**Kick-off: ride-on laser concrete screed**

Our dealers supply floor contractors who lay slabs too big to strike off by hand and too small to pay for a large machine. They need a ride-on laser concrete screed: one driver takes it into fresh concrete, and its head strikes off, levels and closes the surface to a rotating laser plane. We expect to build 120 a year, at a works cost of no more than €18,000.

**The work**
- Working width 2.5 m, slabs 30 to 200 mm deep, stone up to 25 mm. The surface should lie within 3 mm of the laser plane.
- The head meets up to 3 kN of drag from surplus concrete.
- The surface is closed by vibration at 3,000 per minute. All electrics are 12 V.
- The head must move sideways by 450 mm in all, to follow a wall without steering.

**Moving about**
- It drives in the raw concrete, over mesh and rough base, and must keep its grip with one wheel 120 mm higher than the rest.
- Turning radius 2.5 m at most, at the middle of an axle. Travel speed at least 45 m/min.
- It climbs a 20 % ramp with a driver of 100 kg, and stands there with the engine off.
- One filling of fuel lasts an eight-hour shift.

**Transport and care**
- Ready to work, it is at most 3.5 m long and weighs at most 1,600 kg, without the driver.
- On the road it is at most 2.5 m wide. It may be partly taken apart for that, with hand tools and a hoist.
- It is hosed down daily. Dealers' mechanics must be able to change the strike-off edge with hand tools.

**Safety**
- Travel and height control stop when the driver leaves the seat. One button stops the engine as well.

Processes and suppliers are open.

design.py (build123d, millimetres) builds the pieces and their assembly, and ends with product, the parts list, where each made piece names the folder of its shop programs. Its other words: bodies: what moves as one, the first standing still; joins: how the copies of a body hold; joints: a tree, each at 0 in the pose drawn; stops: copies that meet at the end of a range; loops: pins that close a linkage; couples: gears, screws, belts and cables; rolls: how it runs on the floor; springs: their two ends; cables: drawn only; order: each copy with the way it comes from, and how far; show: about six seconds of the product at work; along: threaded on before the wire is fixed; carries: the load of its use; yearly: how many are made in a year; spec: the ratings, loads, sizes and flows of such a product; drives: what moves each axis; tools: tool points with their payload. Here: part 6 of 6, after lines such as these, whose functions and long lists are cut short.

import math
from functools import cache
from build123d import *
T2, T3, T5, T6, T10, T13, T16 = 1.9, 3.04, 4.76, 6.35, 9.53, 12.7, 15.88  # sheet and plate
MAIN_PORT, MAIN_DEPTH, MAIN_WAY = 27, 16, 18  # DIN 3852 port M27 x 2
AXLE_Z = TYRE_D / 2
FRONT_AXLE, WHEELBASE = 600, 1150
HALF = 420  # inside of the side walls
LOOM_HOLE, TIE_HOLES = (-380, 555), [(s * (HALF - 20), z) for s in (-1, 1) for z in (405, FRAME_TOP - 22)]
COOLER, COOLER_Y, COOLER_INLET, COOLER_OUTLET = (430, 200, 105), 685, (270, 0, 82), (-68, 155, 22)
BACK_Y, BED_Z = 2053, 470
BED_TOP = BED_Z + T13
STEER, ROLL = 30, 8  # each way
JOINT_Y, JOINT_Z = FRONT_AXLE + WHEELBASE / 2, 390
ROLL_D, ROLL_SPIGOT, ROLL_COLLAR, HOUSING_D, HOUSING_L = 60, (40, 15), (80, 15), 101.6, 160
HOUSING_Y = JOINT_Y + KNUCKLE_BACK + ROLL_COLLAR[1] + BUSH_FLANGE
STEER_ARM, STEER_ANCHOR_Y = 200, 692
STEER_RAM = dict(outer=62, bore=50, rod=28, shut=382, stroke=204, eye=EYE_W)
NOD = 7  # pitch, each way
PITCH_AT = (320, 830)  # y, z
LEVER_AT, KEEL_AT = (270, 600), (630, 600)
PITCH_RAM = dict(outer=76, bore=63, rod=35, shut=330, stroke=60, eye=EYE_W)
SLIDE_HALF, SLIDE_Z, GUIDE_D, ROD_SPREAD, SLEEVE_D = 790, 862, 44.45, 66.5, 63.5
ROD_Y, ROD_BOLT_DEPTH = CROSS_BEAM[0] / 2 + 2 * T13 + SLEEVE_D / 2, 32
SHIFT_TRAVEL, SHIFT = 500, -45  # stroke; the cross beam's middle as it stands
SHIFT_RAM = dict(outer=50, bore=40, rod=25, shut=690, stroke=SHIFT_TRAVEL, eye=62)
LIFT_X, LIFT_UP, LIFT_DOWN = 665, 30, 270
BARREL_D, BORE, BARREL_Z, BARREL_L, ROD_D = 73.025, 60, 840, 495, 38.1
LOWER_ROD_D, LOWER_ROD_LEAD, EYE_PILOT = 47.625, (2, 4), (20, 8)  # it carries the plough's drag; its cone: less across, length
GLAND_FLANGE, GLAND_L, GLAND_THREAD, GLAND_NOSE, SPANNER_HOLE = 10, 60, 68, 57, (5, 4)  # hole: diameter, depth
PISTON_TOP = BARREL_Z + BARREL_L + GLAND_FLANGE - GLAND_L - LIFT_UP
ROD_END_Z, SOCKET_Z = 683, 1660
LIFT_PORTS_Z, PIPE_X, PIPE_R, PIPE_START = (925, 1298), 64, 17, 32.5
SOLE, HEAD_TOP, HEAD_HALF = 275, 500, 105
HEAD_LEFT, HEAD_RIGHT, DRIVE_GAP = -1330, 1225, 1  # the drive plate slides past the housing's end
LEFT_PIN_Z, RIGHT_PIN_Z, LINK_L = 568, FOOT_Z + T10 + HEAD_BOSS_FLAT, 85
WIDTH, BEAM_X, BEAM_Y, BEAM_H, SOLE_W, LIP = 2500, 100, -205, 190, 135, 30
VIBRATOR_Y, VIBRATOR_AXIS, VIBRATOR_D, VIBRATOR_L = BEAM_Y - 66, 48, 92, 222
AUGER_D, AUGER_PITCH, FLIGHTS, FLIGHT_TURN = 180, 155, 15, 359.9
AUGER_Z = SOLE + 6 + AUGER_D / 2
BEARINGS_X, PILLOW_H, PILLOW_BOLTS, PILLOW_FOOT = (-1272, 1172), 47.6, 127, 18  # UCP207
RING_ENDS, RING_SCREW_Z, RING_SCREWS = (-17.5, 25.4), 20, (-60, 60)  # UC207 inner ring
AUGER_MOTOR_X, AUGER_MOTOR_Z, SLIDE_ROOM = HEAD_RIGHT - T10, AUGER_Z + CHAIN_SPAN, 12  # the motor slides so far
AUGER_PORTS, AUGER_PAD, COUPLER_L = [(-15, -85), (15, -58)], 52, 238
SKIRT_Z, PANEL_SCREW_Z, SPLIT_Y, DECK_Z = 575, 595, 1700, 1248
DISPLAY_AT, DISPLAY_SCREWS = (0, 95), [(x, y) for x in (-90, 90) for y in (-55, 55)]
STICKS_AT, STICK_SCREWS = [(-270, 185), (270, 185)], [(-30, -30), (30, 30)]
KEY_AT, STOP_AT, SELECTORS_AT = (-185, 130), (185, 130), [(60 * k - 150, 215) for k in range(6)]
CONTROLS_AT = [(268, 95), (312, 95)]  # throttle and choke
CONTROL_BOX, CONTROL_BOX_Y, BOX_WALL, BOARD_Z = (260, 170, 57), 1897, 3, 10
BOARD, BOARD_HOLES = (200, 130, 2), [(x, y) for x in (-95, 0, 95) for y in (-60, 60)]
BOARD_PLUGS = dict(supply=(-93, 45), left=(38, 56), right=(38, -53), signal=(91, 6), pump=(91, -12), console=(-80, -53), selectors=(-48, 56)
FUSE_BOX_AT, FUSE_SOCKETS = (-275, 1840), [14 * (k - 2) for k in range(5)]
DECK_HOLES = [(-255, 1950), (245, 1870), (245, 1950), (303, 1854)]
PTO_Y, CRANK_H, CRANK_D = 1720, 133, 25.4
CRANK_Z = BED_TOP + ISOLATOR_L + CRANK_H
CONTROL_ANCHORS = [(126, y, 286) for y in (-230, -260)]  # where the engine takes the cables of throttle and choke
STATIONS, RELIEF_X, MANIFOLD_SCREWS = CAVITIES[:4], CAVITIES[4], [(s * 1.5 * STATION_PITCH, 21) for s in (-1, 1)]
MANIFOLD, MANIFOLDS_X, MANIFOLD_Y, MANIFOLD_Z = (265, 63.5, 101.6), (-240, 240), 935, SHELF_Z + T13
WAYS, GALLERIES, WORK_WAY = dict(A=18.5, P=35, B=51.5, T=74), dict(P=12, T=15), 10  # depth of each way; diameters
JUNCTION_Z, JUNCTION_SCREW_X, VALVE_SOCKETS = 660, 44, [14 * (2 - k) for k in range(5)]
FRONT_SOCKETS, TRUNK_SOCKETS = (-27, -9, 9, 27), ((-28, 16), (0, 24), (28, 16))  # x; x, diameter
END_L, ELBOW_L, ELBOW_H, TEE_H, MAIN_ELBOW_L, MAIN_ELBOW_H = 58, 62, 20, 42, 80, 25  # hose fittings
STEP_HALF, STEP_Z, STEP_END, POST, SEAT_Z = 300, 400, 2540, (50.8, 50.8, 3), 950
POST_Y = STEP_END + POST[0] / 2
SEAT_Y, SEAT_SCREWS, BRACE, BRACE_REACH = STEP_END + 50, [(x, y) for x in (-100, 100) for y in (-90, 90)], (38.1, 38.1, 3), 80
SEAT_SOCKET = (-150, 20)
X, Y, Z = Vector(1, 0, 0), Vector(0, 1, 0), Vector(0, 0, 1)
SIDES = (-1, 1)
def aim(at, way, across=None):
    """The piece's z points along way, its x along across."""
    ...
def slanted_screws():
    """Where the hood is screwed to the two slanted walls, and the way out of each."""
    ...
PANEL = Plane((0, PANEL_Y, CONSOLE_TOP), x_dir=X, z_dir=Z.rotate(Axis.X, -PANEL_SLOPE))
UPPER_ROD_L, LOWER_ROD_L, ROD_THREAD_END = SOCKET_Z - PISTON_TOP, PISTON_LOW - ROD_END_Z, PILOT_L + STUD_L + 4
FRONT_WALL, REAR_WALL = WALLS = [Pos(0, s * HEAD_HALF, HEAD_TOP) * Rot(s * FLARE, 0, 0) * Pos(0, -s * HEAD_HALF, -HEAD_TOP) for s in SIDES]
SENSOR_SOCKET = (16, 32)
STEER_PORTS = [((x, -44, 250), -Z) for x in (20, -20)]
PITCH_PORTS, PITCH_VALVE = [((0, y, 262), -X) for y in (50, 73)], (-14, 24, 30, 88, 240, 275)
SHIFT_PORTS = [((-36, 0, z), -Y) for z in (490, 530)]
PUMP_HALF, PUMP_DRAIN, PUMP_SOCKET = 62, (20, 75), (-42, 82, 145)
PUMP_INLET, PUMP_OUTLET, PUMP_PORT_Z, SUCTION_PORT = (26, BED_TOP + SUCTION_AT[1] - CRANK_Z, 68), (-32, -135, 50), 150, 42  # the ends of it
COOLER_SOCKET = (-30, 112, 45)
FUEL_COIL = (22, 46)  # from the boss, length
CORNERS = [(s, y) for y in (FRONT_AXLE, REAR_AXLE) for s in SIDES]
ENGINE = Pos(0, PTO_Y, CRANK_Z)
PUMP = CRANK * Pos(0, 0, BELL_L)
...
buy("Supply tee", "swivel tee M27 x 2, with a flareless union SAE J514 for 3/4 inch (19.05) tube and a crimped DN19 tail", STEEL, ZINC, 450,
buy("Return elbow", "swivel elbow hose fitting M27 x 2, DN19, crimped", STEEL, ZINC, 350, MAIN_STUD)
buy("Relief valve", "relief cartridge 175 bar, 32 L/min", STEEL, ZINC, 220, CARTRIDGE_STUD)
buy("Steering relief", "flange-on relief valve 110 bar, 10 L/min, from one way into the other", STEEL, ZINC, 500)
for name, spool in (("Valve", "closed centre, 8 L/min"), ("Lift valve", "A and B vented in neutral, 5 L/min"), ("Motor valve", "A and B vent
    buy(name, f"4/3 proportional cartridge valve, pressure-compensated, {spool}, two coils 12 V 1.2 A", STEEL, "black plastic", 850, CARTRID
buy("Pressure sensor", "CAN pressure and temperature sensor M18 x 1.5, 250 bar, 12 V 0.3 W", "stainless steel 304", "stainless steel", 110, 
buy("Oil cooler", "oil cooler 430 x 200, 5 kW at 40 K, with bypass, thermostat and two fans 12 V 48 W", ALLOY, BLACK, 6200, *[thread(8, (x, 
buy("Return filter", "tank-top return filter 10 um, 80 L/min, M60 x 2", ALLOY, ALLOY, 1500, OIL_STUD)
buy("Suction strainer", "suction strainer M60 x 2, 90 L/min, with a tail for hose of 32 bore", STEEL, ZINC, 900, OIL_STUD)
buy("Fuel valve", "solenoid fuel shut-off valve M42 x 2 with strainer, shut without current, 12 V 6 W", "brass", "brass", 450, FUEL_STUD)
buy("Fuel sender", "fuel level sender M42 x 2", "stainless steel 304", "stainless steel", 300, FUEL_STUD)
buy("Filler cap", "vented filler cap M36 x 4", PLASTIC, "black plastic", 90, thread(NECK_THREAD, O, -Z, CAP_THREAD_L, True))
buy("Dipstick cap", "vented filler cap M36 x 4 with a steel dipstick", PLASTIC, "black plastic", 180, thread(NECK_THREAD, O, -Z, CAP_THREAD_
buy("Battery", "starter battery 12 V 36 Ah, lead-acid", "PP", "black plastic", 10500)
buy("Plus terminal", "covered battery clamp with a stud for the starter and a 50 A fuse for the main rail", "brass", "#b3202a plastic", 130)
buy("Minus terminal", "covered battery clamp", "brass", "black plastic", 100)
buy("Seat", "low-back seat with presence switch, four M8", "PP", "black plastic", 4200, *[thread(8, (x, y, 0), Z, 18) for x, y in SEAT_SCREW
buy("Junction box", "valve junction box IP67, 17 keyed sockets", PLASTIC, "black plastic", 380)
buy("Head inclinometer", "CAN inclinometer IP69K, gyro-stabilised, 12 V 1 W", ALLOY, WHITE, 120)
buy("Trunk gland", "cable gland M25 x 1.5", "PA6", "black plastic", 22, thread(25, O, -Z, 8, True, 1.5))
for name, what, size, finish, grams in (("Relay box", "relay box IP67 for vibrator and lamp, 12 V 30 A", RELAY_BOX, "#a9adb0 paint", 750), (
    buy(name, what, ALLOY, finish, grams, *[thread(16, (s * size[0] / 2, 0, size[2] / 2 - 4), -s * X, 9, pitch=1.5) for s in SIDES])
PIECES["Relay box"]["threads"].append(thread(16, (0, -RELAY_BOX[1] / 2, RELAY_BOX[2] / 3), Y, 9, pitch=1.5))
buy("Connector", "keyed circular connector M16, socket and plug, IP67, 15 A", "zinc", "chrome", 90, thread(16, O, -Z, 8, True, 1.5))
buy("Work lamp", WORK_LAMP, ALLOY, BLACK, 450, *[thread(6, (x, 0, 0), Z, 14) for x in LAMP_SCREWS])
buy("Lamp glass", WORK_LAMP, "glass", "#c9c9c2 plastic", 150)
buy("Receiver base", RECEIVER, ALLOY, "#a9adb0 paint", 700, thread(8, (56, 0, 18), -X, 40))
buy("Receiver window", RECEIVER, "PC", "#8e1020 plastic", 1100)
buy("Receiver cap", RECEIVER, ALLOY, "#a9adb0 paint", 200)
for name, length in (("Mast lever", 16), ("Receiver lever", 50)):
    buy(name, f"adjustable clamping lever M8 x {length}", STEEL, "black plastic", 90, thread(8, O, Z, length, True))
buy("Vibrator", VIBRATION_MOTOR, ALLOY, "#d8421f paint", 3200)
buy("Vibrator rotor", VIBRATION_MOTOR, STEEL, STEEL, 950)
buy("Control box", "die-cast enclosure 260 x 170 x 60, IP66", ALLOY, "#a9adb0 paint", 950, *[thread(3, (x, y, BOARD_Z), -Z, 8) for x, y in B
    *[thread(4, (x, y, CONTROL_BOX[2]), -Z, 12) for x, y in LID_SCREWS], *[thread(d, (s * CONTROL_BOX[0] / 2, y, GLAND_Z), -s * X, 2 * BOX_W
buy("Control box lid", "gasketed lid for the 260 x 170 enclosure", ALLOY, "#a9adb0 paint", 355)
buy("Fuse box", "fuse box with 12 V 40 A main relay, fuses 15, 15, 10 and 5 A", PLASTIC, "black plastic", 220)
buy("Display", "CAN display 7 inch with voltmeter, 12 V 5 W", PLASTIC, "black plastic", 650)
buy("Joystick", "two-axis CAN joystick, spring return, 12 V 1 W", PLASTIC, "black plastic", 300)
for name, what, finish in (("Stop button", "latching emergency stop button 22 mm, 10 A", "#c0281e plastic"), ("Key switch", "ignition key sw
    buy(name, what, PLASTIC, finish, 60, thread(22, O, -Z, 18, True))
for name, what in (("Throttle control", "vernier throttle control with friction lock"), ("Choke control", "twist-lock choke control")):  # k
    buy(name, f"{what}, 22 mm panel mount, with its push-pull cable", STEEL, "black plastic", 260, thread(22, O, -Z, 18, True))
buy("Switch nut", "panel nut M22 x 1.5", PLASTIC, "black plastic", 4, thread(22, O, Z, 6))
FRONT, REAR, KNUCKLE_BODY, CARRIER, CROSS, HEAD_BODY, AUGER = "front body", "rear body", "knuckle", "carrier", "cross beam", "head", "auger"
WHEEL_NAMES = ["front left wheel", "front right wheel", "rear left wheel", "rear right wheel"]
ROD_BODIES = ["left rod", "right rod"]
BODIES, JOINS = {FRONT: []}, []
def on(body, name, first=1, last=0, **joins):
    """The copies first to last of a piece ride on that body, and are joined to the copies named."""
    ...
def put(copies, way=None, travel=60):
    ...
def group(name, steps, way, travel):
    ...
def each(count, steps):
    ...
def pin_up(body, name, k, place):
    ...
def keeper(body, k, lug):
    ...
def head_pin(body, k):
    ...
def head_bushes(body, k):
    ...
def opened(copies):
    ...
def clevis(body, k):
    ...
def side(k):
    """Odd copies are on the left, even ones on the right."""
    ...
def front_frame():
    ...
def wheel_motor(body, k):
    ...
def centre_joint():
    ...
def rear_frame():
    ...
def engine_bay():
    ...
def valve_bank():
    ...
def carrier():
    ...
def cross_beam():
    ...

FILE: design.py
def lift(k):
    """The glands and the studs in the rods go in with thread lock. The piston enters at the top, where its seal crosses no port."""
    rod, eye = ROD_BODIES[k - 1], f"{('Long', 'Short')[k - 1]} rod eye"
    pipework = put(on(CROSS, "Port block", k)) + put(on(CROSS, "Lower pipe", k, weld=f"Port block-{k}, Lift barrel-{k}"), -Z, 20) + put(on(CROSS, "Upper pipe", k, weld=f"Port block-{k}, Lift barrel-{k}"), Z, 20)
    piston = put(on(rod, "Piston", k)) + put(on(rod, "Piston seal", k), Z, 90) + opened(on(rod, "Piston guide ring", 2 * k - 1, 2 * k)) + put(on(rod, "Upper rod", k), Z)
    boot = put(on(rod, "Bellows", k, press=f"Lower rod-{k}")) + put(on(rod, "Rod clip", k, clamp=f"Bellows-{k}"), -Z, 20) + put(on(CROSS, "Gland clip", k), Z, 20)
    lower_rod = (put(on(rod, "Lower rod", k)) + put(on(rod, eye, weld=f"Lower rod-{k}"), -Z) + put(on(rod, "Head boss", k, weld=f"{eye}-1"), -Z) + head_bushes(rod, k)
                 + group(f"bellows {k}", boot, Z, LOWER_ROD_L + 20))

    def gland(end, way, o_ring):
        seals = (put(on(CROSS, f"{end} gland", k)) + opened(on(CROSS, f"{end} guide ring", 2 * k - 1, 2 * k)) + put(on(CROSS, f"{end} rod seal", k), way) + put(on(CROSS, "O-ring", o_ring), -way)
                 + put(on(CROSS, f"{end} wiper", k, press=f"{end} gland-{k}"), way, 20))
        return group(f"{end.lower()} gland {k}", seals, way, 400)

    return (put(on(CROSS, "Lift barrel", k, weld=f"Port block-{k}")) + group(f"pipework {k}", pipework, -side(k), 30) + group(f"piston {k}", piston, Z, 250)
            + gland("Lower", -Z, k) + gland("Upper", Z, 2 + k) + group(f"lower rod {k}", lower_rod, -Z, 360)
            + put(on(CROSS, "Holding valve", k), Y) + put(on(CROSS, "Banjo bolt", 7 + 2 * k, 8 + 2 * k), Y) + put(on(CROSS, "Hose end", 13 + 2 * k, 14 + 2 * k), -side(k), 20)
            + put(on(rod, "Mast socket", k), Z))


def clamp_lift(k):
    return (group(f"lift {k}", lift(k), -Y, 150) + put(on(CROSS, "Clamp half", 2 + k), -Y, 110) + put(on(CROSS, "Cheek", 2 + k), -Y) + put(on(CROSS, "Cheek", k), Y, 100)
            + put(on(CROSS, "Clamp bolt", 4 * k - 3, 4 * k), -Y, 140) + put(on(CROSS, "Clamp nut", 4 * k - 3, 4 * k), Y, 25))


def auger():
    def bearing(k):
        return (put(on(HEAD_BODY, "Pillow block", k) + on(AUGER, "Bearing ring", k), side(k), 180)
                + each(2, lambda j: put(on(AUGER, "Bearing screw", 2 * k - 2 + j), -Plane(PILLOWS[k - 1] * Rot(0, 0, RING_SCREWS[j - 1])).y_dir, 30))
                + put(on(HEAD_BODY, ("Bearing block", "Drive block")[k - 1]), Z) + put(on(HEAD_BODY, "Pillow washer", 2 * k - 1, 2 * k), -Z, 90) + put(on(HEAD_BODY, "Pillow bolt", 2 * k - 1, 2 * k), -Z, 90))

    return (put(on(AUGER, "Auger tube"))
            + each(FLIGHTS, lambda k: put(on(AUGER, "Flight", k, weld="Auger tube-1" + f", Flight-{k - 1}" * (k > 1)), X, AUGER_PITCH * (FLIGHTS + 2 - k)))
            + put(on(AUGER, "Idle journal", weld="Auger tube-1"), -X) + put(on(AUGER, "Drive journal", weld="Auger tube-1"), X)
            + each(2, bearing) + group("seal carrier", put(on(HEAD_BODY, "Seal carrier")) + put(on(HEAD_BODY, "Shaft seal", press="Seal carrier-1"), X, 20), X, 110) + put(on(AUGER, "Key"), -Y, 100))


def head():
    H, housing, front, rear = HEAD_BODY, "Head housing-1", -Plane(FRONT_WALL).y_dir, Plane(REAR_WALL).y_dir
    left_foot = (put(on(H, "Foot plate", 1)) + each(2, lambda k: put(on(H, "Foot lug", k, weld="Foot plate-1"), Z) + put(on(H, "Foot gusset", k, weld=f"Foot plate-1, Foot lug-{k}"), Z, 100))
                 + keeper(H, 7, "Foot lug-1"))
    right_foot = put(on(H, "Foot plate", 2)) + put(on(H, "Head boss", 3, weld="Foot plate-2"), Z) + head_bushes(H, 3)
    link = (put(on("link", "Link plate", 1)) + put(on("link", "Link web", weld="Link plate-1, Link plate-2"), Y) + put(on("link", "Link plate", 2), Y)
            + keeper("link", 8, "Link plate-1") + keeper("link", 9, "Link plate-1"))
    case = (put(on(H, "Case face")) + put(on(H, "Case post", 1, 2, weld="Case face-1"), -X)
            + put(on(H, "Case band", 1, weld="Case face-1, Case band-2"), -X, 130) + put(on(H, "Case band", 2, weld="Case face-1"), -X, 130))
    motor = put(on(H, "Auger motor") + on("auger motor shaft", "Auger motor shaft")) + put(on(H, "Motor plate"), X, 110) + put(on(H, "Auger motor bolt", 1, 2), X, 100)
    drive_end = put(on(H, "Drive plate")) + group("auger motor", motor, -X, 110) + put(on(H, "Tension washer", 1, 4), -X, 30) + put(on(H, "Tension bolt", 1, 4), -X, 40)
    beam = put(on(H, "Vibrating beam")) + put(on(H, "Vibrator pad", weld="Vibrating beam-1"), Z, 220)
    return (put(on(H, "Head housing"))
            + put(on(H, "Head rib", 1, 5, weld=housing) + on(H, "Foot pad", 1, 2, weld=housing) + on(H, "Jack plate", 1, 2, weld=housing), Z, 180)
            + put(on(H, "Wing doubler", weld=housing), -front, 30) + put(on(H, "Plough nut", 1, 6, weld=housing), -rear, 20) + put(on(H, "Hanger pad", 1, 3, weld=housing), front)
            + each(3, lambda k: put(on(H, "Hanger spacer", k, weld=f"Hanger pad-{k}"), -Y) + put(on(H, "Hanger", k, weld=f"Hanger spacer-{k}"), -Y))
            + group("left foot", left_foot, Z, 170) + group("right foot", right_foot, Z, 170) + put(on(H, "Foot bolt", 1, 8), -Z, 250) + put(on(H, "Foot nut", 1, 8), Z)
            + group("link", link, Z, 160) + head_pin("link", 3)
            + put(on(H, "Plough"), rear) + put(on(H, "Plough washer", 1, 6), rear) + put(on(H, "Plough bolt", 1, 6), rear, 90)
            + group("auger", auger(), -Z, 220) + put(on(H, "Pull bolt", 1, 8), Z, 70) + put(on(H, "Jack nut", 1, 4), Z) + put(on(H, "Jack screw", 1, 4), Z, 100)
            + group("auger drive", drive_end, X, 260) + put(on(H, "Drive bolt", 1, 4), X, 100)
            + put(on(H, "Carrier washer", 1, 2), X, 80) + put(on(H, "Carrier screw", 1, 2), X, 100) + put(on(H, "Quick coupler", 1, 2), Z)
            + put(on(AUGER, "Sprocket", 1) + on("auger motor shaft", "Sprocket", 2), X, 80) + put(on(AUGER, "Sprocket screw", 1) + on("auger motor shaft", "Sprocket screw", 2), Z, 80)
            + opened(on(H, "Chain")) + put(on(H, "Case gasket", glue="Drive plate-1"), X, 100) + group("chain case", case, X, 100) + put(on(H, "Case screw", 1, 2), X, 130)
            + group("wing", put(on(H, "Wing plate")) + put(on(H, "Wing", weld="Wing plate-1"), front, 70), front, 60) + put(on(H, "Wing bolt", 1, 4), front, 110) + put(on(H, "Isolator", 1, 6), -Y)
            + put(on(H, "Head inclinometer"), front, 110) + put(on(H, "Box screw", 9, 10), front, 110)
            + group("beam", beam, -Y, 60) + put(on(H, "Beam washer", 1, 6), -Y, 20) + put(on(H, "Beam bolt", 1, 6), -Y, 30)
            + put(on(H, "Vibrator") + on("vibrator rotor", "Vibrator rotor"), Z, 600) + put(on(H, "Vibrator screw", 1, 4), Z, 160)
            + put(on(H, "Dust cap", 1), -Y) + put(on(H, "Dust cap", 2, 3), Z))


def bodywork():
    up = PANEL.z_dir
    tower = (put(on(REAR, "Tower")) + each(2, lambda k: put(on(REAR, "Hood strip", k, weld="Tower-1"), -Y, 60)) + put(on(REAR, "Deck", weld="Tower-1"), Z)
             + put(on(REAR, "Door nut", 1, 4, press="Tower-1"), -Y, 30)
             + put(on(REAR, "Handle", 1, 2), Z) + put(on(REAR, "Handle bolt", 1, 4), -Z, 40) + put(on(REAR, "Deck grommet", 1, 4, snap="Deck-1"), Z))
    controller = (put(on(REAR, "Control box")) + put(on(REAR, "Cable gland", 1, 4), -X, 40) + put(on(REAR, "Cable gland", 5, 6) + on(REAR, "Trunk gland"), X, 40) + put(on(REAR, "Controller board"), Z)
                  + put(on(REAR, "Board screw", 1, 6), Z) + put(on(REAR, "Control box lid"), Z) + put(on(REAR, "Lid screw", 1, 4), Z))
    console = (put(on(REAR, "Console")) + each(2, lambda k: put(on(REAR, "Console side", k, weld="Console-1"), side(k), 30)) + put(on(REAR, "Console nut", 1, 8, press="Console-1"), -up, 20)
               + put(on(REAR, "Display") + on(REAR, "Joystick", 1, 2) + on(REAR, "Stop button") + on(REAR, "Key switch") + on(REAR, "Selector switch", 1, 6)
                     + on(REAR, "Throttle control") + on(REAR, "Choke control"), up, 120)
               + put(on(REAR, "Display screw", 1, 4) + on(REAR, "Box screw", 1, 4), up, 30) + put(on(REAR, "Switch nut", 1, 10), -up, 45))
    hood = put(on(REAR, "Hood nose")) + put(on(REAR, "Hood lid", weld="Hood nose-1"), Z, 300) + put(on(REAR, "Lid skirt", weld="Hood lid-1"), -Z, 700)
    door = put(on(REAR, "Service door")) + each(2, lambda k: put(on(REAR, "Door cheek", k, weld="Service door-1"), side(k), 30))
    cover = put(on(FRONT, "Front cover")) + each(2, lambda k: put(on(FRONT, "Cover side", k, weld="Front cover-1"), side(k), 30))
    return (group("tower", tower, Z, 720) + put(on(REAR, "Deck grommet", 5, 6, snap="Deck-1"), Z) + put(on(REAR, "Panel screw", 1, 2), -X) + put(on(REAR, "Panel screw", 3, 4), X)
            + put(on(REAR, "Tail pipe", clamp="Muffler-1"), -X, 130) + group("door", door, Y, 100) + put(on(REAR, "Door screw", 1, 4), Y, 30)
            + group("controller", controller, Z, 150) + put(on(REAR, "Fuse box"), Z, 150) + put(on(REAR, "Console screw", 1, 4), Z, 150)
            + group("console", console, Z, 150) + put(on(REAR, "Console screw", 5, 8), Z, 200) + put(on(REAR, "Console seal", glue="Deck-1"), Z, 200)
            + put(on(REAR, "Filler cap") + on(REAR, "Dipstick cap"), Z, 600)
            + group("front cover", cover, Z, 400) + put(on(FRONT, "Panel screw", 13, 14), -Y, 30) + put(on(FRONT, "Panel screw", 15, 16), Y, 30)
            + group("hood", hood, Z, 880) + put(on(REAR, "Panel screw", 5, 6), -X) + put(on(REAR, "Panel screw", 7, 8), X)
            + each(4, lambda k: put(on(REAR, "Panel screw", 8 + k), slanted_screws()[k - 1][1], 30)) + put(on(REAR, "Hood knob", 1, 2), Z)
            + put(on(REAR, "Seat"), Z) + put(on(REAR, "Seat screw", 1, 4), -Z, 30))


def wheel(k):
    body, out = WHEEL_NAMES[k - 1], side(k)
    steps = put(on(body, "Rim", k)) + put(on(body, "Wheel disc", k, weld=f"Rim-{k}"), out) + put(on(body, "Tyre", k, press=f"Rim-{k}"), out, 100)
    return (put(on(body, "Hub", k), out, 100) + put(on(body, "Hub washer", k), out) + put(on(body, "Hub bolt", k), out)
            + group(body, steps, out, 100) + put(on(body, "Wheel bolt", 5 * k - 4, 5 * k), out, 80))


def mast(k):
    rod = ROD_BODIES[k - 1]
    return (put(on(rod, "Mast", k), Z, 100) + put(on(rod, "Mast lever", k), Plane(SOCKETS[k - 1]).x_dir, 30)
            + put(on(rod, "Receiver base", k) + on(rod, "Receiver window", k) + on(rod, "Receiver cap", k), Z, 480) + put(on(rod, "Receiver lever", k), Plane(RECEIVERS[k - 1]).x_dir)
            + put(on(rod, "Mast plug", k, press=f"Mast-{k}"), Z, 20))


ORDER = (front_frame() + wheel_motor(FRONT, 1) + wheel_motor(FRONT, 2) + centre_joint()
         + put(on("pitch barrel", "Pitch cylinder") + on("pitch rod", "Pitch rod"), -Y, 400) + clevis(FRONT, 3)
         + put(on(FRONT, "Oil cooler"), Z, 250) + put(on(FRONT, "Cooler screw", 1, 4), -Z, 25)
         + valve_bank() + put(on(FRONT, "Junction box"), Z, 260) + put(on(FRONT, "Junction screw", 1, 2), -Y)
         + group("rear frame", rear_frame(), Y, 200) + put(on(KNUCKLE_BODY, "Thrust plate"), -Z, 200) + put(on(KNUCKLE_BODY, "Thrust screw", 1, 4), Y)
         + engine_bay() + bodywork()
         + group("carrier", carrier(), -Y, 150) + each(2, lambda k: pin_up(CARRIER, "Pitch", k, PITCH_PINS[k - 1]) + put(on(CARRIER, "Grease nipple", 6 + k), side(k), 20)) + clevis(CARRIER, 4)
         + group("cross beam", cross_beam() + each(2, clamp_lift), -Y, 200) + put(on(CROSS, "Carriage bolt", 1, 8), -Y, 110) + clevis(CROSS, 6)
         + each(4, wheel) + group("head", head(), -Z, 200) + head_pin(HEAD_BODY, 1) + head_pin("link", 2) + each(2, mast))


# ---- Hoses and cables
# The clips and ties that hold them along those ways are left out
def run(d, *corners, finish="black rubber"):
    """Follows a polygon whose corners are rounded as far as their legs allow; a body's name carries the corners after it."""
    stations = []
    for item in corners:
        if isinstance(item, str):
            body = item
        else:
            stations.append((body, Vector(item)))
    legs = [b - a for (_, a), (_, b) in zip(stations, stations[1:])]
    room = [leg.length / (1 if k in (0, len(legs) - 1) else 2) for k, leg in enumerate(legs)]
    through = [(*stations[0], legs[0])]
    for k, (body, corner) in enumerate(stations[1:-1]):
        reach = min(room[k:k + 2])
        through += [(body, corner - legs[k].normalized() * reach, legs[k]), (body, corner + legs[k + 1].normalized() * reach, legs[k + 1])]
    through.append((*stations[-1], legs[-1]))
    kept = [this for this, after in zip(through, through[1:]) if (this[1] - after[1]).length > 3] + through[-1:]
    return {"d": d, "finish": finish, "through": [[body, list(at), list(way.normalized())] for body, at, way in kept]}


def coiled(first, last, turns):
    """Two runs with a spiral between them, which stays with the first."""
    (body, start, _), end = first["through"][-1], last["through"][0][1]
    axis = Vector(end) - Vector(start)
    frame = Plane(start, z_dir=axis)
    step = (axis - frame.z_dir * 2 * COIL_LEAD) / (4 * turns)
    for k in range(4 * turns + 1):
        radial = frame.x_dir.rotate(Axis((0, 0, 0), axis), 90 * k)
        way = frame.z_dir.cross(radial) * COIL_R * math.pi / 2 + step * (1 if 0 < k < 4 * turns else 2)
        first["through"].append([body, list(frame.origin + frame.z_dir * COIL_LEAD + step * k + radial * COIL_R), list(way.normalized())])
    return first | {"through": first["through"] + last["through"]}


def out_of(place, tip, straight, way=Z, height=0):
    """The end of a fitting, and the first corner beyond it."""
    return [(place * Pos(way * reach + Z * height)).position for reach in (tip, tip + straight)]


def into(*args, **more):
    return out_of(*args, **more)[::-1]


def hose_end(place, straight):
    return out_of(place, END_L, straight)


def main_tail(place, straight):
    return out_of(place, MAIN_ELBOW_L, straight, X, MAIN_ELBOW_H)


def socket_of(sensor, s, straight):
    return out_of(sensor, SENSOR_SOCKET[0], straight, s * X, SENSOR_SOCKET[1])


def trunk_socket(k, straight):
    return into(JUNCTION * Pos(TRUNK_SOCKETS[k][0], 0, 0), 44, straight, -Y, 25)


def elbow(place, straight, height=ELBOW_H):
    return out_of(place, ELBOW_L, straight, X, height)


def behind_panel(at, depth, straight):
    return out_of(PANEL.location * Pos(*at), depth, straight, -Z)


# The hoses are compact wire-braid for 210 bar. DN8 is bent to R85 at the least, DN12 to R90, DN19 to R120, and the suction hose of 32 bore to R130.
HOSE_D, BIG_HOSE_D, MAIN_HOSE_D, SUCTION_D = 14, 20, 27, 42
COIL_R, COIL_LEAD, RISER_Y, SILL_Z, TUNNEL_Z, RED = 15, 85, 328, 425, BED_TOP + 16, "#b3202a rubber"
LEFT_ROD, RIGHT_ROD = ROD_BODIES
PLUS, MINUS = [post.position + Z * 13 for post in POSTS]
FUSES = [aim((FUSE_BOX_AT[0] + x, FUSE_BOX_AT[1], DECK_Z + 26), Y) for x in FUSE_SOCKETS]
HEAD_SOCKETS = [JUNCTION * Pos(x, 18, 0) for x in FRONT_SOCKETS]
LEFT_HOLE, TRUNK_HOLE, RIGHT_HOLE, CONTROL_HOLE = [Vector(*at, DECK_Z) for at in DECK_HOLES]
SUPPLY_ENTRY, CONSOLE_ENTRY, SEAT_ENTRY, SELECTOR_ENTRY, SIGNAL_ENTRY, PUMP_ENTRY = BOX_ENTRIES
PLUG_ENTRIES = dict(supply=SUPPLY_ENTRY, left=TRUNK_ENTRY, right=TRUNK_ENTRY, signal=SIGNAL_ENTRY, pump=PUMP_ENTRY, console=CONSOLE_ENTRY, selectors=SELECTOR_ENTRY, seat=SEAT_ENTRY)
SCREEN_PORTS = [(DISPLAY_AT[0] + s * 60, DISPLAY_AT[1]) for s in SIDES]
HOSES = [
    run(SUCTION_D, REAR, *out_of(SUCTION, 50, 138), (PUMP * Pos(PUMP_INLET)).position),
    run(12, REAR, *out_of(FUEL_TAP, 36, 110, X, FUEL_COIL[0]), (216, 1470, 700), (216, 1470, 810), (20, 1470, 810), (20, PTO_Y - 190, 810)),
    run(HOSE_D, REAR, *hose_end(CASE_DRAIN, 102), hose_end(DRAIN, 0)[0]),
    # The pressure hose lies untied in a bow under the engine, which gives it slack for the steering
    run(MAIN_HOSE_D, FRONT, *main_tail(SUPPLY_TEE, 60), REAR, (0, 1290, 510), (-40, 1400, TUNNEL_Z), (-120, 1560, TUNNEL_Z), (-70, 1710, TUNNEL_Z), *into(PUMP * Pos(PUMP_OUTLET), 0, 80, -Z)),
    run(MAIN_HOSE_D, FRONT, *main_tail(RETURN_ELBOW, 151), *into(OIL_COOLER * Pos(COOLER_INLET), 0, 126.5, X)),
    run(MAIN_HOSE_D, FRONT, *out_of(OIL_COOLER * Pos(COOLER_OUTLET), 0, 60, Y), (-68, 1000, 570), (-45, 1100, 535), REAR, (-60, 1335, 505), (-235, 1375, 745), (-322, 1425, 1061), out_of(FILTER, 70, 0, Y, 34)[0])]
for k in range(2):
    HOSES += [
        run(HOSE_D, FRONT, *hose_end(STEER_WAYS[k], 91), "steering barrel", *into(STEER_BARREL * aim(*STEER_PORTS[k]), 45, 142)),
        run(HOSE_D, FRONT, *hose_end(PITCH_WAYS[k], 90), (-275 + 27 * k, 550, SILL_Z + 10), (-275 + 27 * k, RISER_Y, SILL_Z - 10), "pitch barrel",
            *into(PITCH_BARREL * aim(*PITCH_PORTS[1 - k]), 45, 200 - 27 * k)),
        run(HOSE_D, FRONT, *hose_end(LEFT_WAYS[k], 130), (-216 + 30 * k, 540, SILL_Z + 25), (-216 + 30 * k, RISER_Y, SILL_Z - 10), (-195 + 20 * k, RISER_Y, 1000), (-60 + 25 * k, 100, 1045 + 15 * k),
            CROSS, *hose_end(LIFT_ENDS[k], 170)[::-1]),
        run(HOSE_D, FRONT, *hose_end(RIGHT_WAYS[k], 110), (-158 + 28 * k, 540, SILL_Z + 25), (-158 + 28 * k, RISER_Y, SILL_Z - 10), (-155 + 20 * k, RISER_Y, 985 - 15 * k), (-190 + 20 * k, 60 + 25 * k, 1010 - 20 * k),
            CROSS, *hose_end(LIFT_ENDS[3 - k], 200)[::-1]),
        run(HOSE_D, FRONT, *hose_end(REAR_WAYS[k], 50), (72 + 16 * k, 1180, 560 - 40 * k), REAR, (70 + 24 * k, 1290, 528 - 16 * k), (70 + 24 * k, 1400, TUNNEL_Z), (70 + 24 * k, 1520, TUNNEL_Z - 3),
            (70 + 24 * k, 1690, 375 - 30 * k), *elbow(MOTOR_FITTINGS[3][k], 178 - 24 * k)[::-1]),
        run(HOSE_D, FRONT, *hose_end(FRONT_WAYS[k], 70), *elbow(MOTOR_FITTINGS[1][k], 110 + 20 * k)[::-1]),
        run(HOSE_D, FRONT, *hose_end(SHIFT_WAYS[k], 130), (245 + 20 * k, 545, 480), (245 + 20 * k, RISER_Y, 455), (200 + 20 * k, RISER_Y + 22 * k, 826), "shift barrel", *into(SHIFT_BARREL * aim(*SHIFT_PORTS[1 - k]), 45, RISER_Y - 195 + 22 * k)),
        run(BIG_HOSE_D, FRONT, *hose_end(AUGER_WAYS[k], 130), (290 + 24 * k, 545, 485), (290 + 24 * k, RISER_Y - 15, 440), (320 + 22 * k, RISER_Y, 1000), (520 + 15 * k, 170, 1285 - 24 * k), (870, 60 + 20 * k, 1385 - 22 * k),
            HEAD_BODY, (1200 - 12 * k, 30 * k - 15, 1230), *into(COUPLERS[k], COUPLER_L, 70)),
        *[run(HOSE_D, body, elbow(MOTOR_FITTINGS[j][k], 0, TEE_H)[0], elbow(MOTOR_FITTINGS[j + 1][k], 0, TEE_H)[0]) for body, j in ((FRONT, 0), (REAR, 2))]]
TETHERS = [run(3, HEAD_BODY, *corners, *into(cap, -14, 34, X, -5), (cap * Pos(-14, 10, -5)).position, finish=RED) for cap, corners in zip(CAPS_AT, (
    [(1090, -30, 730), (1065, -70, 690), (1025, -70, 640)],
    [(1090, -30, 725), (1085, -85, 680), (1080, -85, 560)],
    [(1117, 3, 800), (1145, -60, 790), (1140, -78, 660)]))]
# The push-pull cables of throttle and choke pass over the fuel tank and the trunk, 200 clear of the muffler, and are bent to R75 at the least.
CONTROL_CABLES = [run(6, REAR, *behind_panel(at, 40, 25), CONTROL_HOLE + Vector(5 + 11 * k, -40, -70), (anchor[0] + 10 * k, 1625, 1180 - 8 * k), *into(ENGINE * Pos(anchor), 0, 150 - 20 * k))
                  for k, (at, anchor) in enumerate(zip(CONTROLS_AT, CONTROL_ANCHORS))]

# Supply: 12 V from the 36 Ah battery, which the engine charges with 26 A.
#   Starter, 120 A: battery leads of 16 mm2, which lie low, away from the muffler.
#   Main rail, 40 A: battery, 50 A fuse on its post, 10 mm2, fuse box, main relay. The key switch and the stop button lie in series with the relay's coil
#   and with the ignition and the fuel valve, 0.5 A (5 A fuse), so that the button stops the engine, shuts off its fuel and centres the eight valves: the brakes set, and the holding valves lock.
#   Controller rail: 15 A fuse, 2.5 mm2, board. Head rail: 15 A fuse; fan rail: 10 A fuse; both in the power cable of 4 x 2.5 mm2 to the junction box.
# Drivers and inputs on the board:
#   16 valve coils of 1.2 A (steering, pitch, left lift, right lift, rear axle, front axle, shift, auger): a protected low-side switch each, pulsed
#   to the current that its valve's shunt reads. Each valve has a 2 A fuse and three cores of the trunk, 25 x 0.75 mm2, then junction box and valve lead.
#   Valve rail, 9.6 A: a 16 A relay on the board feeds all eight fuses. Its coil lies in series with the seat's switch (seat lead, 0.5 A fuse) and with a switch of the controller,
#   which drops it when a shunt reads a current that wasn't asked for. The controller reads the seat and the rail, and so finds a stuck contact.
#   Vibrator, 7.5 A, and lamp, 1.5 A: two protected switches work the relays in the relay box; signal cable of 7 x 0.75 mm2, then head cable.
#   Two receivers, two inclinometers and six pressure sensors: CAN and a 2 A fuse, signal cable, junction box, sensor leads. The pitch follows the head's inclinometer.
#   Pump control, 1.3 A: CAN and a 2 A fuse, pump lead. Display and joysticks: CAN and a 2 A fuse, console lead.
#   Six selector switches: an input each, switch loom. Fuel sender: the display's input. Fans, 8 A: the cooler's thermostat.
# Oil: the pump gives up to 55 L/min, but only what the valves take: 29 for the axles and 25 for the auger at their top speeds, 4 for each lift.
#   The controller holds it 20 bar over the highest pressure that the sensors of front axle, rear axle and auger read, at 120 or more while a lift, the pitch or the shift moves,
#   at 160 while it steers, and at 20 at rest. While the head is down, it throttles the axles at 60 bar, about the plough's 3 kN,
#   plus what they took to roll in with the head raised, and at 100 at most.
#   The two relief cartridges only guard the pump; the relief on the steering's ways holds its push to 110 bar. Screeding leaves about 3 kW in the oil, and all of it returns through the cooler and the filter.
LEADS = [
    run(8, REAR, PLUS - Y * 22, PLUS - Y * 52, (142, 1780, CRANK_Z - 45), (142, PTO_Y - 59, CRANK_Z - 45), finish=RED),
    run(8, REAR, MINUS + X * 16, MINUS + X * 70, (195, 1690, 700), (120, 1690, 700)),
    run(7, REAR, PLUS + Y * 22, PLUS + Y * 95, (125, 1945, 1190), LEFT_HOLE + Vector(-6, -6, -58), LEFT_HOLE + Vector(-6, -6, 26), *into(FUSES[0], 36, 25), finish=RED),
    run(6, REAR, MINUS + Z * 13, MINUS + Z * 60, (140, 1960, 1190), LEFT_HOLE + Vector(0, 8, -58), LEFT_HOLE + Vector(0, 8, 36), *into(FUSES[1], 36, 25)),
    run(6, REAR, *out_of(FUSES[2], 36, 25), (-235, 1905, 1315), *behind_panel(KEY_AT, 40, 25)[::-1]),
    run(8, REAR, *out_of(FUSES[4], 36, 26), (-195, 1902, 1278), *into(SUPPLY_ENTRY, 0, 65)),

    run(11, REAR, *out_of(FUSES[3], 36, 36), (-215, 1912, 1335), (-160, 1840, 1335), (190, 1840, 1335), TRUNK_HOLE + Vector(13, 0, 87), TRUNK_HOLE + Vector(13, 0, -115), (300, 1490, 1105), (262, 1392, 1000),
        (260, 1388, 520), (28, 1335, 542), FRONT, (25, 1175, 570), *trunk_socket(2, 56)),
    run(16, REAR, *out_of(TRUNK_ENTRY, 0, 112), TRUNK_HOLE + Vector(-3, -5, -70), (280, 1490, 1108), (240, 1392, 1000), (238, 1382, 545), (0, 1352, 552), FRONT, (0, 1175, 562), *trunk_socket(1, 62)),
    run(9, REAR, *out_of(SIGNAL_ENTRY, 0, 55), TRUNK_HOLE + Vector(0, 14, 32), TRUNK_HOLE + Vector(-4, 14, -138), (258, 1490, 1110), (222, 1392, 1000), (218, 1368, 568), (-25, 1368, 558), FRONT, (-22, 1175, 564), *trunk_socket(0, 56)),
    run(5, REAR, *behind_panel(KEY_AT, 40, 20), (-150, 1870, 1345), (150, 1870, 1345), *behind_panel(STOP_AT, 40, 20)[::-1]),
    run(6, REAR, *behind_panel(STOP_AT, 40, 25), RIGHT_HOLE + Vector(0, -10, 50), RIGHT_HOLE + Vector(0, -10, -80), (218, 1690, 1110), (218, 1690, 730), (120, 1690, 730)),
    run(4, REAR, *out_of(FUEL_TAP, FUEL_COIL[1], 27, Y, FUEL_COIL[0]), (216, 1668, 722), (120, 1668, 722)),
    run(6, REAR, *out_of(PUMP_ENTRY, 0, 107), RIGHT_HOLE + Vector(-8, 4, -90), (190, 1955, 1090), (190, 1955, 800), *into(PUMP * Pos(PUMP_SOCKET), 0, 50, -X)),
    run(5, REAR, *out_of(Pos(SEAT_SOCKET[0], SEAT_Y + SEAT_SOCKET[1], SEAT_Z + T6), 12, 30, -Z), (-15, POST_Y + 30, 860), (-15, POST_Y + 30, STEP_Z - 26), (-15, POST_Y + 30, STEP_Z - 62), (-15, BACK_Y + 5.5, STEP_Z - 62), (-15, BACK_Y + 5.5, 560), (-40, BACK_Y + 5.5, 660),
        (-240, 2025, 690), (-240, 2025, 1150), LEFT_HOLE + Vector(11, 0, -50), LEFT_HOLE + Vector(11, 0, 32), *into(SEAT_ENTRY, 0, 60)),
    run(8, REAR, *out_of(CONSOLE_ENTRY, 0, 55), (-180, 1885, 1335), (-100, 1905, 1325), *behind_panel(SCREEN_PORTS[0], 28, 25)[::-1]),
    *[run(5, REAR, *behind_panel(port, 28, 20), (s * 130, 1975, 1318), (s * 215, 1985, 1290), *behind_panel(stick, 36, 22)[::-1]) for s, port, stick in zip(SIDES, SCREEN_PORTS, STICKS_AT)],
    run(8, REAR, *out_of(SELECTOR_ENTRY, 0, 52), (-182, 1995, 1258), behind_panel(SELECTORS_AT[0], 40, 0)[0]),
    *[run(3, REAR, *behind_panel(a, 40, 14), *behind_panel(b, 40, 14)[::-1]) for a, b in zip(SELECTORS_AT, SELECTORS_AT[1:])],
    run(4, REAR, *out_of(SENDER, 26, 40), RIGHT_HOLE + Vector(10, 4, -50), RIGHT_HOLE + Vector(10, 4, 60), (120, 1890, 1330), *behind_panel(SCREEN_PORTS[1], 28, 18)[::-1]),
    *[run(5, FRONT, *out_of(JUNCTION * Pos(0, y, 0), 65, abs(at + x) - 65, s * X, 20), (at + x, MANIFOLD_Y + 24, MANIFOLD_Z + MANIFOLD[2] + 62))
      for s, at in zip(SIDES, MANIFOLDS_X) for y, x in zip(VALVE_SOCKETS, STATIONS[::-s])],
    run(7, FRONT, *out_of(JUNCTION * Pos(0, VALVE_SOCKETS[-1], 0), 65, 35, -X, 20), (-100, 900, 715), *into(OIL_COOLER * Pos(COOLER_SOCKET), 0, 55, Y)),
    run(4, FRONT, *out_of(JUNCTION * Pos(0, VALVE_SOCKETS[-1], 0), 65, 165, X, 20), *socket_of(SENSOR_PORTS[2], -1, 39)[::-1]),
    run(4, FRONT, *out_of(HEAD_SOCKETS[3], 48, 107), (179, 872, 640), *socket_of(SENSOR_PORTS[0], 1, 13)[::-1]),
    *[run(4, FRONT, *socket_of(SENSOR_PORTS[k], s, 17), *socket_of(SENSOR_PORTS[k + 1], s, 17)[::-1]) for k, s in zip((0, 2), SIDES)],
    run(4, FRONT, socket_of(SENSOR_PORTS[3], -1, 0)[0], socket_of(SENSOR_PORTS[5], 1, 0)[0]),
    run(4, FRONT, *socket_of(SENSOR_PORTS[5], -1, 14), *socket_of(SENSOR_PORTS[4], -1, 14)[::-1]),
    run(10, FRONT, *out_of(HEAD_SOCKETS[0], 48, 35), (-30, 845, 625), (LOOM_HOLE[0], 790, 610), (LOOM_HOLE[0], 480, LOOM_HOLE[1]), (LOOM_HOLE[0], 200, LOOM_HOLE[1]), CROSS, (-285, -115, 660), *into(RELAY_GLAND, 25, 45)),
    run(6, FRONT, *out_of(HEAD_SOCKETS[1], 48, 35), (-12, 860, 600), (-105, 810, 570), (-105, 480, SILL_Z), (-105, RISER_Y + 18, SILL_Z), (-105, RISER_Y + 18, 1060), (-100, 160, 1090), CROSS, *into(CONNECTORS[3], 64, 90)),
    coiled(run(4, RIGHT_ROD, *out_of(RECEIVERS[1], 102, 40, -X, 18), (420, 12, 1715)),
           run(4, FRONT, (85, 70, 1130), (40, 90, 1070), (-90, 170, 1075), (-90, RISER_Y + 18, 1075), (-90, RISER_Y + 18, SILL_Z - 15), (-90, 480, SILL_Z), (-90, 815, 550), (5, 865, 585), *into(HEAD_SOCKETS[2], 48, 35)), 30),
    coiled(run(4, LEFT_ROD, *out_of(RECEIVERS[0], 102, 35, -X, 18), (-755, 95, 1730)), run(4, CROSS, (-735, 70, 1060), *into(CONNECTORS[2], 64, 130)), 36),
    run(8, CROSS, *out_of(CONNECTORS[0], 64, 24), (-475, -80, 885), (-560, -110, 680), HEAD_BODY, (-650, -170, 530), (-640, -250, 400), (-520, -275, 286), (-170, -285, 286), (-60, -365, 350), *into(VIBRATOR * Pos(20, 0, 0), 52, 40, -Y, 50)),
    # The inclinometer's lead hangs beside the vibrator's, in a loop between housing and beam: 1,190 long, of which the lifts' whole stroke takes 900.
    run(4, CROSS, *out_of(CONNECTORS[0], 64, 24), (-477, -74, 885), (-562, -104, 680), HEAD_BODY, (-650, -155, 530), (-665, -165, 330), (-380, -165, 325), *into(INCLINOMETER, 36, 110, Y, 13)),
    *[run(3, REAR, *out_of(PLUG_ENTRIES[name], 0, 13, -Z), *[(CONTROLLER * Pos(x, y, z)).position for z in (CONTROL_BOX[2] - 9, BOARD_Z + BOARD[2] + 10)]) for name, (x, y) in BOARD_PLUGS.items()],
    run(6, CROSS, *out_of(CONNECTORS[1], 64, 9), *into(LAMP * Pos(0, -52, 0), 40, 9, -X, 30))]
CABLES = HOSES + TETHERS + CONTROL_CABLES + LEADS


def joint(name, kind, base, moves, at, axis, span=None, **more):
    return {"name": name, "type": kind, "on": base, "moves": moves, "at": list(at), "axis": list(axis)} | ({"range": list(span)} if span else {}) | more


def drive(name, fixed, moving, rated, peak, speed, brake=False):
    return {"joint": name, "by": [fixed, moving], "rated": rated, "peak": peak, "speed": speed, "brake": brake}


def ram_range(ram, length):
    return ram["shut"] - length, ram["shut"] + ram["stroke"] - length


SHIFT_RANGE = ram_range(SHIFT_RAM, SHIFT_EYE.X - SHIFT_BASE.X)
AT_WORK = {"auger motor": 1080, "vibrator": 3600, "engine": 3600}

product = {
    "name": "Ride-on laser concrete screed",
    "yearly": 120,
    "pieces": PIECES,
    "bodies": BODIES,
    "joins": JOINS,
    "joints": [
        joint("steering", "hinge", FRONT, KNUCKLE_BODY, (0, JOINT_Y, JOINT_Z), Z, (-STEER, STEER)),
        joint("steering cylinder", "hinge", FRONT, "steering barrel", STEER_BASE, Z, (-5, 1)),
        joint("steering stroke", "slide", "steering barrel", "steering rod", STEER_EYE, Y, ram_range(STEER_RAM, JOINT_Y - STEER_ANCHOR_Y)),
        joint("body roll", "hinge", KNUCKLE_BODY, REAR, (0, HOUSING_Y + HOUSING_L / 2, JOINT_Z), Y, (-ROLL, ROLL), holds_by="load"),
        *[joint(name, "hinge", FRONT if y == FRONT_AXLE else REAR, name, (s * HALF, y, AXLE_Z), X) for name, (s, y) in zip(WHEEL_NAMES, CORNERS)],
        joint("engine", "hinge", REAR, "crank", (0, PTO_Y, CRANK_Z), Y),
        joint("head pitch", "hinge", FRONT, CARRIER, (0, *PITCH_AT), X, (-NOD, NOD)),
        joint("pitch cylinder", "hinge", FRONT, "pitch barrel", (0, *KEEL_AT), X, (-2, 2)),
        joint("pitch stroke", "slide", "pitch barrel", "pitch rod", (0, *LEVER_AT), -Y, ram_range(PITCH_RAM, KEEL_AT[0] - LEVER_AT[0])),
        joint("side shift", "slide", CARRIER, CROSS, (SHIFT, ROD_Y, SLIDE_Z), X, SHIFT_RANGE),
        joint("shift cylinder", "hinge", CARRIER, "shift barrel", SHIFT_BASE, Z, (-0.1, 0.1)),
        joint("shift stroke", "slide", "shift barrel", "shift rod", SHIFT_EYE, X, SHIFT_RANGE),
        joint("left lift", "slide", CROSS, "left rod", (LEFT_X, 0, PISTON_TOP), Z, (-LIFT_DOWN, LIFT_UP)),
        joint("right lift", "slide", CROSS, "right rod", (RIGHT_X, 0, PISTON_TOP), Z, (-LIFT_DOWN, LIFT_UP)),
        joint("head tilt", "hinge", "left rod", HEAD_BODY, (LEFT_X, 0, LEFT_PIN_Z), Y, (-13, 13)),
        joint("link swing", "hinge", "right rod", "link", (RIGHT_X, 0, RIGHT_PIN_Z + LINK_L), Y, (-2, 28)),
        joint("auger motor", "hinge", HEAD_BODY, "auger motor shaft", (SHIFT + HEAD_RIGHT, 0, AUGER_MOTOR_Z), X),
        joint("auger", "hinge", HEAD_BODY, AUGER, (SHIFT + BEARINGS_X[1], 0, AUGER_Z), X),
        joint("vibrator", "hinge", HEAD_BODY, "vibrator rotor", VIBRATOR.position, X)],
    "loops": [
        {"between": ["steering rod", KNUCKLE_BODY], "at": list(STEER_EYE), "axis": list(Z)},
        {"between": ["pitch rod", CARRIER], "at": [0, *LEVER_AT], "axis": list(X)},
        {"between": ["shift rod", CROSS], "at": list(SHIFT_EYE), "axis": list(Z)},
        {"between": ["link", HEAD_BODY], "at": [RIGHT_X, 0, RIGHT_PIN_Z], "axis": list(Y)}],
    "stops": [{"joint": "body roll", "at": s * ROLL, "between": [f"Roll stop-{k}", f"Stop block-{k}"]} for k, s in enumerate(SIDES, 1)],
    "couples": [{"follows": "auger", "drive": "auger motor", "between": ["Sprocket-1", "Sprocket-2"], "belt": "Chain-1"}],
    "springs": [{"copy": f"Bellows-{k}", "from": [rod, [x, 0, ROD_END_Z]], "to": [CROSS, [x, 0, BARREL_Z - GLAND_FLANGE]]} for k, (rod, x) in enumerate(zip(ROD_BODIES, (LEFT_X, RIGHT_X)), 1)],
    # Peaks are at 160 bar. The wheel motors have spring brakes; the pitch and the lifts are locked by their counterbalance valves.
    # Steering and side shift bear no weight, and stand on their shut valves.
    "drives": [
        *[drive(name, f"Wheel motor-{k}", f"Wheel shaft-{k}", 500, 700, 138, True) for k, name in enumerate(WHEEL_NAMES, 1)],
        drive("steering", "Steering cylinder-1", "Steering rod-1", 2700, 3700, 12),
        drive("head pitch", "Pitch cylinder-1", "Pitch rod-1", 3400, 7500, 3, True),
        drive("side shift", "Shift cylinder-1", "Shift rod-1", 7600, 12000, 80),
        drive("left lift", "Lift barrel-1", "Piston-1", 10000, 16700, 40, True),
        drive("right lift", "Lift barrel-2", "Piston-2", 10000, 16700, 40, True),
        drive("auger motor", "Auger motor-1", "Auger motor shaft-1", 200, 270, 1200),
        drive("vibrator", "Vibrator-1", "Vibrator rotor-1", 0.25, 0.6, 18000),
        drive("engine", "Engine-1", "Crankshaft-1", 39, 44, 21600)],
    # The payload is concrete that the head drags along and doesn't lift
    "tools": [{"on": "Vibrating beam-1", "at": [SHIFT + BEAM_X, VIBRATOR_Y, SOLE], "payload_kg": 50}],
    "rolls": {"along": [0, 1, 0], "wheels": [[name, f"Tyre-{k}"] for k, name in enumerate(WHEEL_NAMES, 1)]},
    "carries": [{"on": ["Seat-1"], "newtons": 1000}],
    "cables": CABLES,
    "order": ORDER,
    "show": [
        {"move": {"left lift": -200, "right lift": -200, "head pitch": 1}, "seconds": 1},
        {"move": {"roll": 600, **AT_WORK}, "seconds": 2, "steady": True},
        {"move": {"side shift": 280}, "seconds": 0.8},
        {"move": {"left lift": -40, "right lift": 0, "head pitch": -4, "side shift": -150}, "seconds": 1},
        {"move": {"steering": 25}, "seconds": 0.8},
        {"move": {"left lift": 0, "steering": 0, "head pitch": 0, "side shift": 0, "roll": 0}, "seconds": 1}],
    "spec": {"size": [None, 2940, 2360], "grams": 1200000, "volts": 12, "use": "vehicle, outdoor", "rpm": 3000,
             "loads": [{"on": "Plough-1", "newtons": 3000, "way": [0, -1, 0], "at": [SHIFT, HEAD_HALF + 47, SOLE + 50]}, {"joint": "auger", "newton_metres": 200}, {"joint": "body roll", "newton_metres": 2900},
                       {"in": "Lift barrel-1", "bar": 160}, {"in": "Manifold-1", "bar": 160}],
             "flows": [{"of": "oil", "bar": 160, "in": list(out_of(SUPPLY_TEE, MAIN_ELBOW_L - 3, 0, X, MAIN_ELBOW_H)[0]), "out": [MANIFOLDS_X[0] - MANIFOLD[0] / 2 + MAIN_DEPTH + 2, MANIFOLD_Y, MANIFOLD_Z + MANIFOLD[2] - WAYS["P"]], "bore": 4},
                       {"of": "oil", "bar": 160, "in": list(out_of(LIFT_ENDS[0], END_L - 3, 0)[0]), "out": [LEFT_X + (BORE + LOWER_ROD_D) / 4, 0, LIFT_PORTS_Z[0]], "bore": 5}]},
}
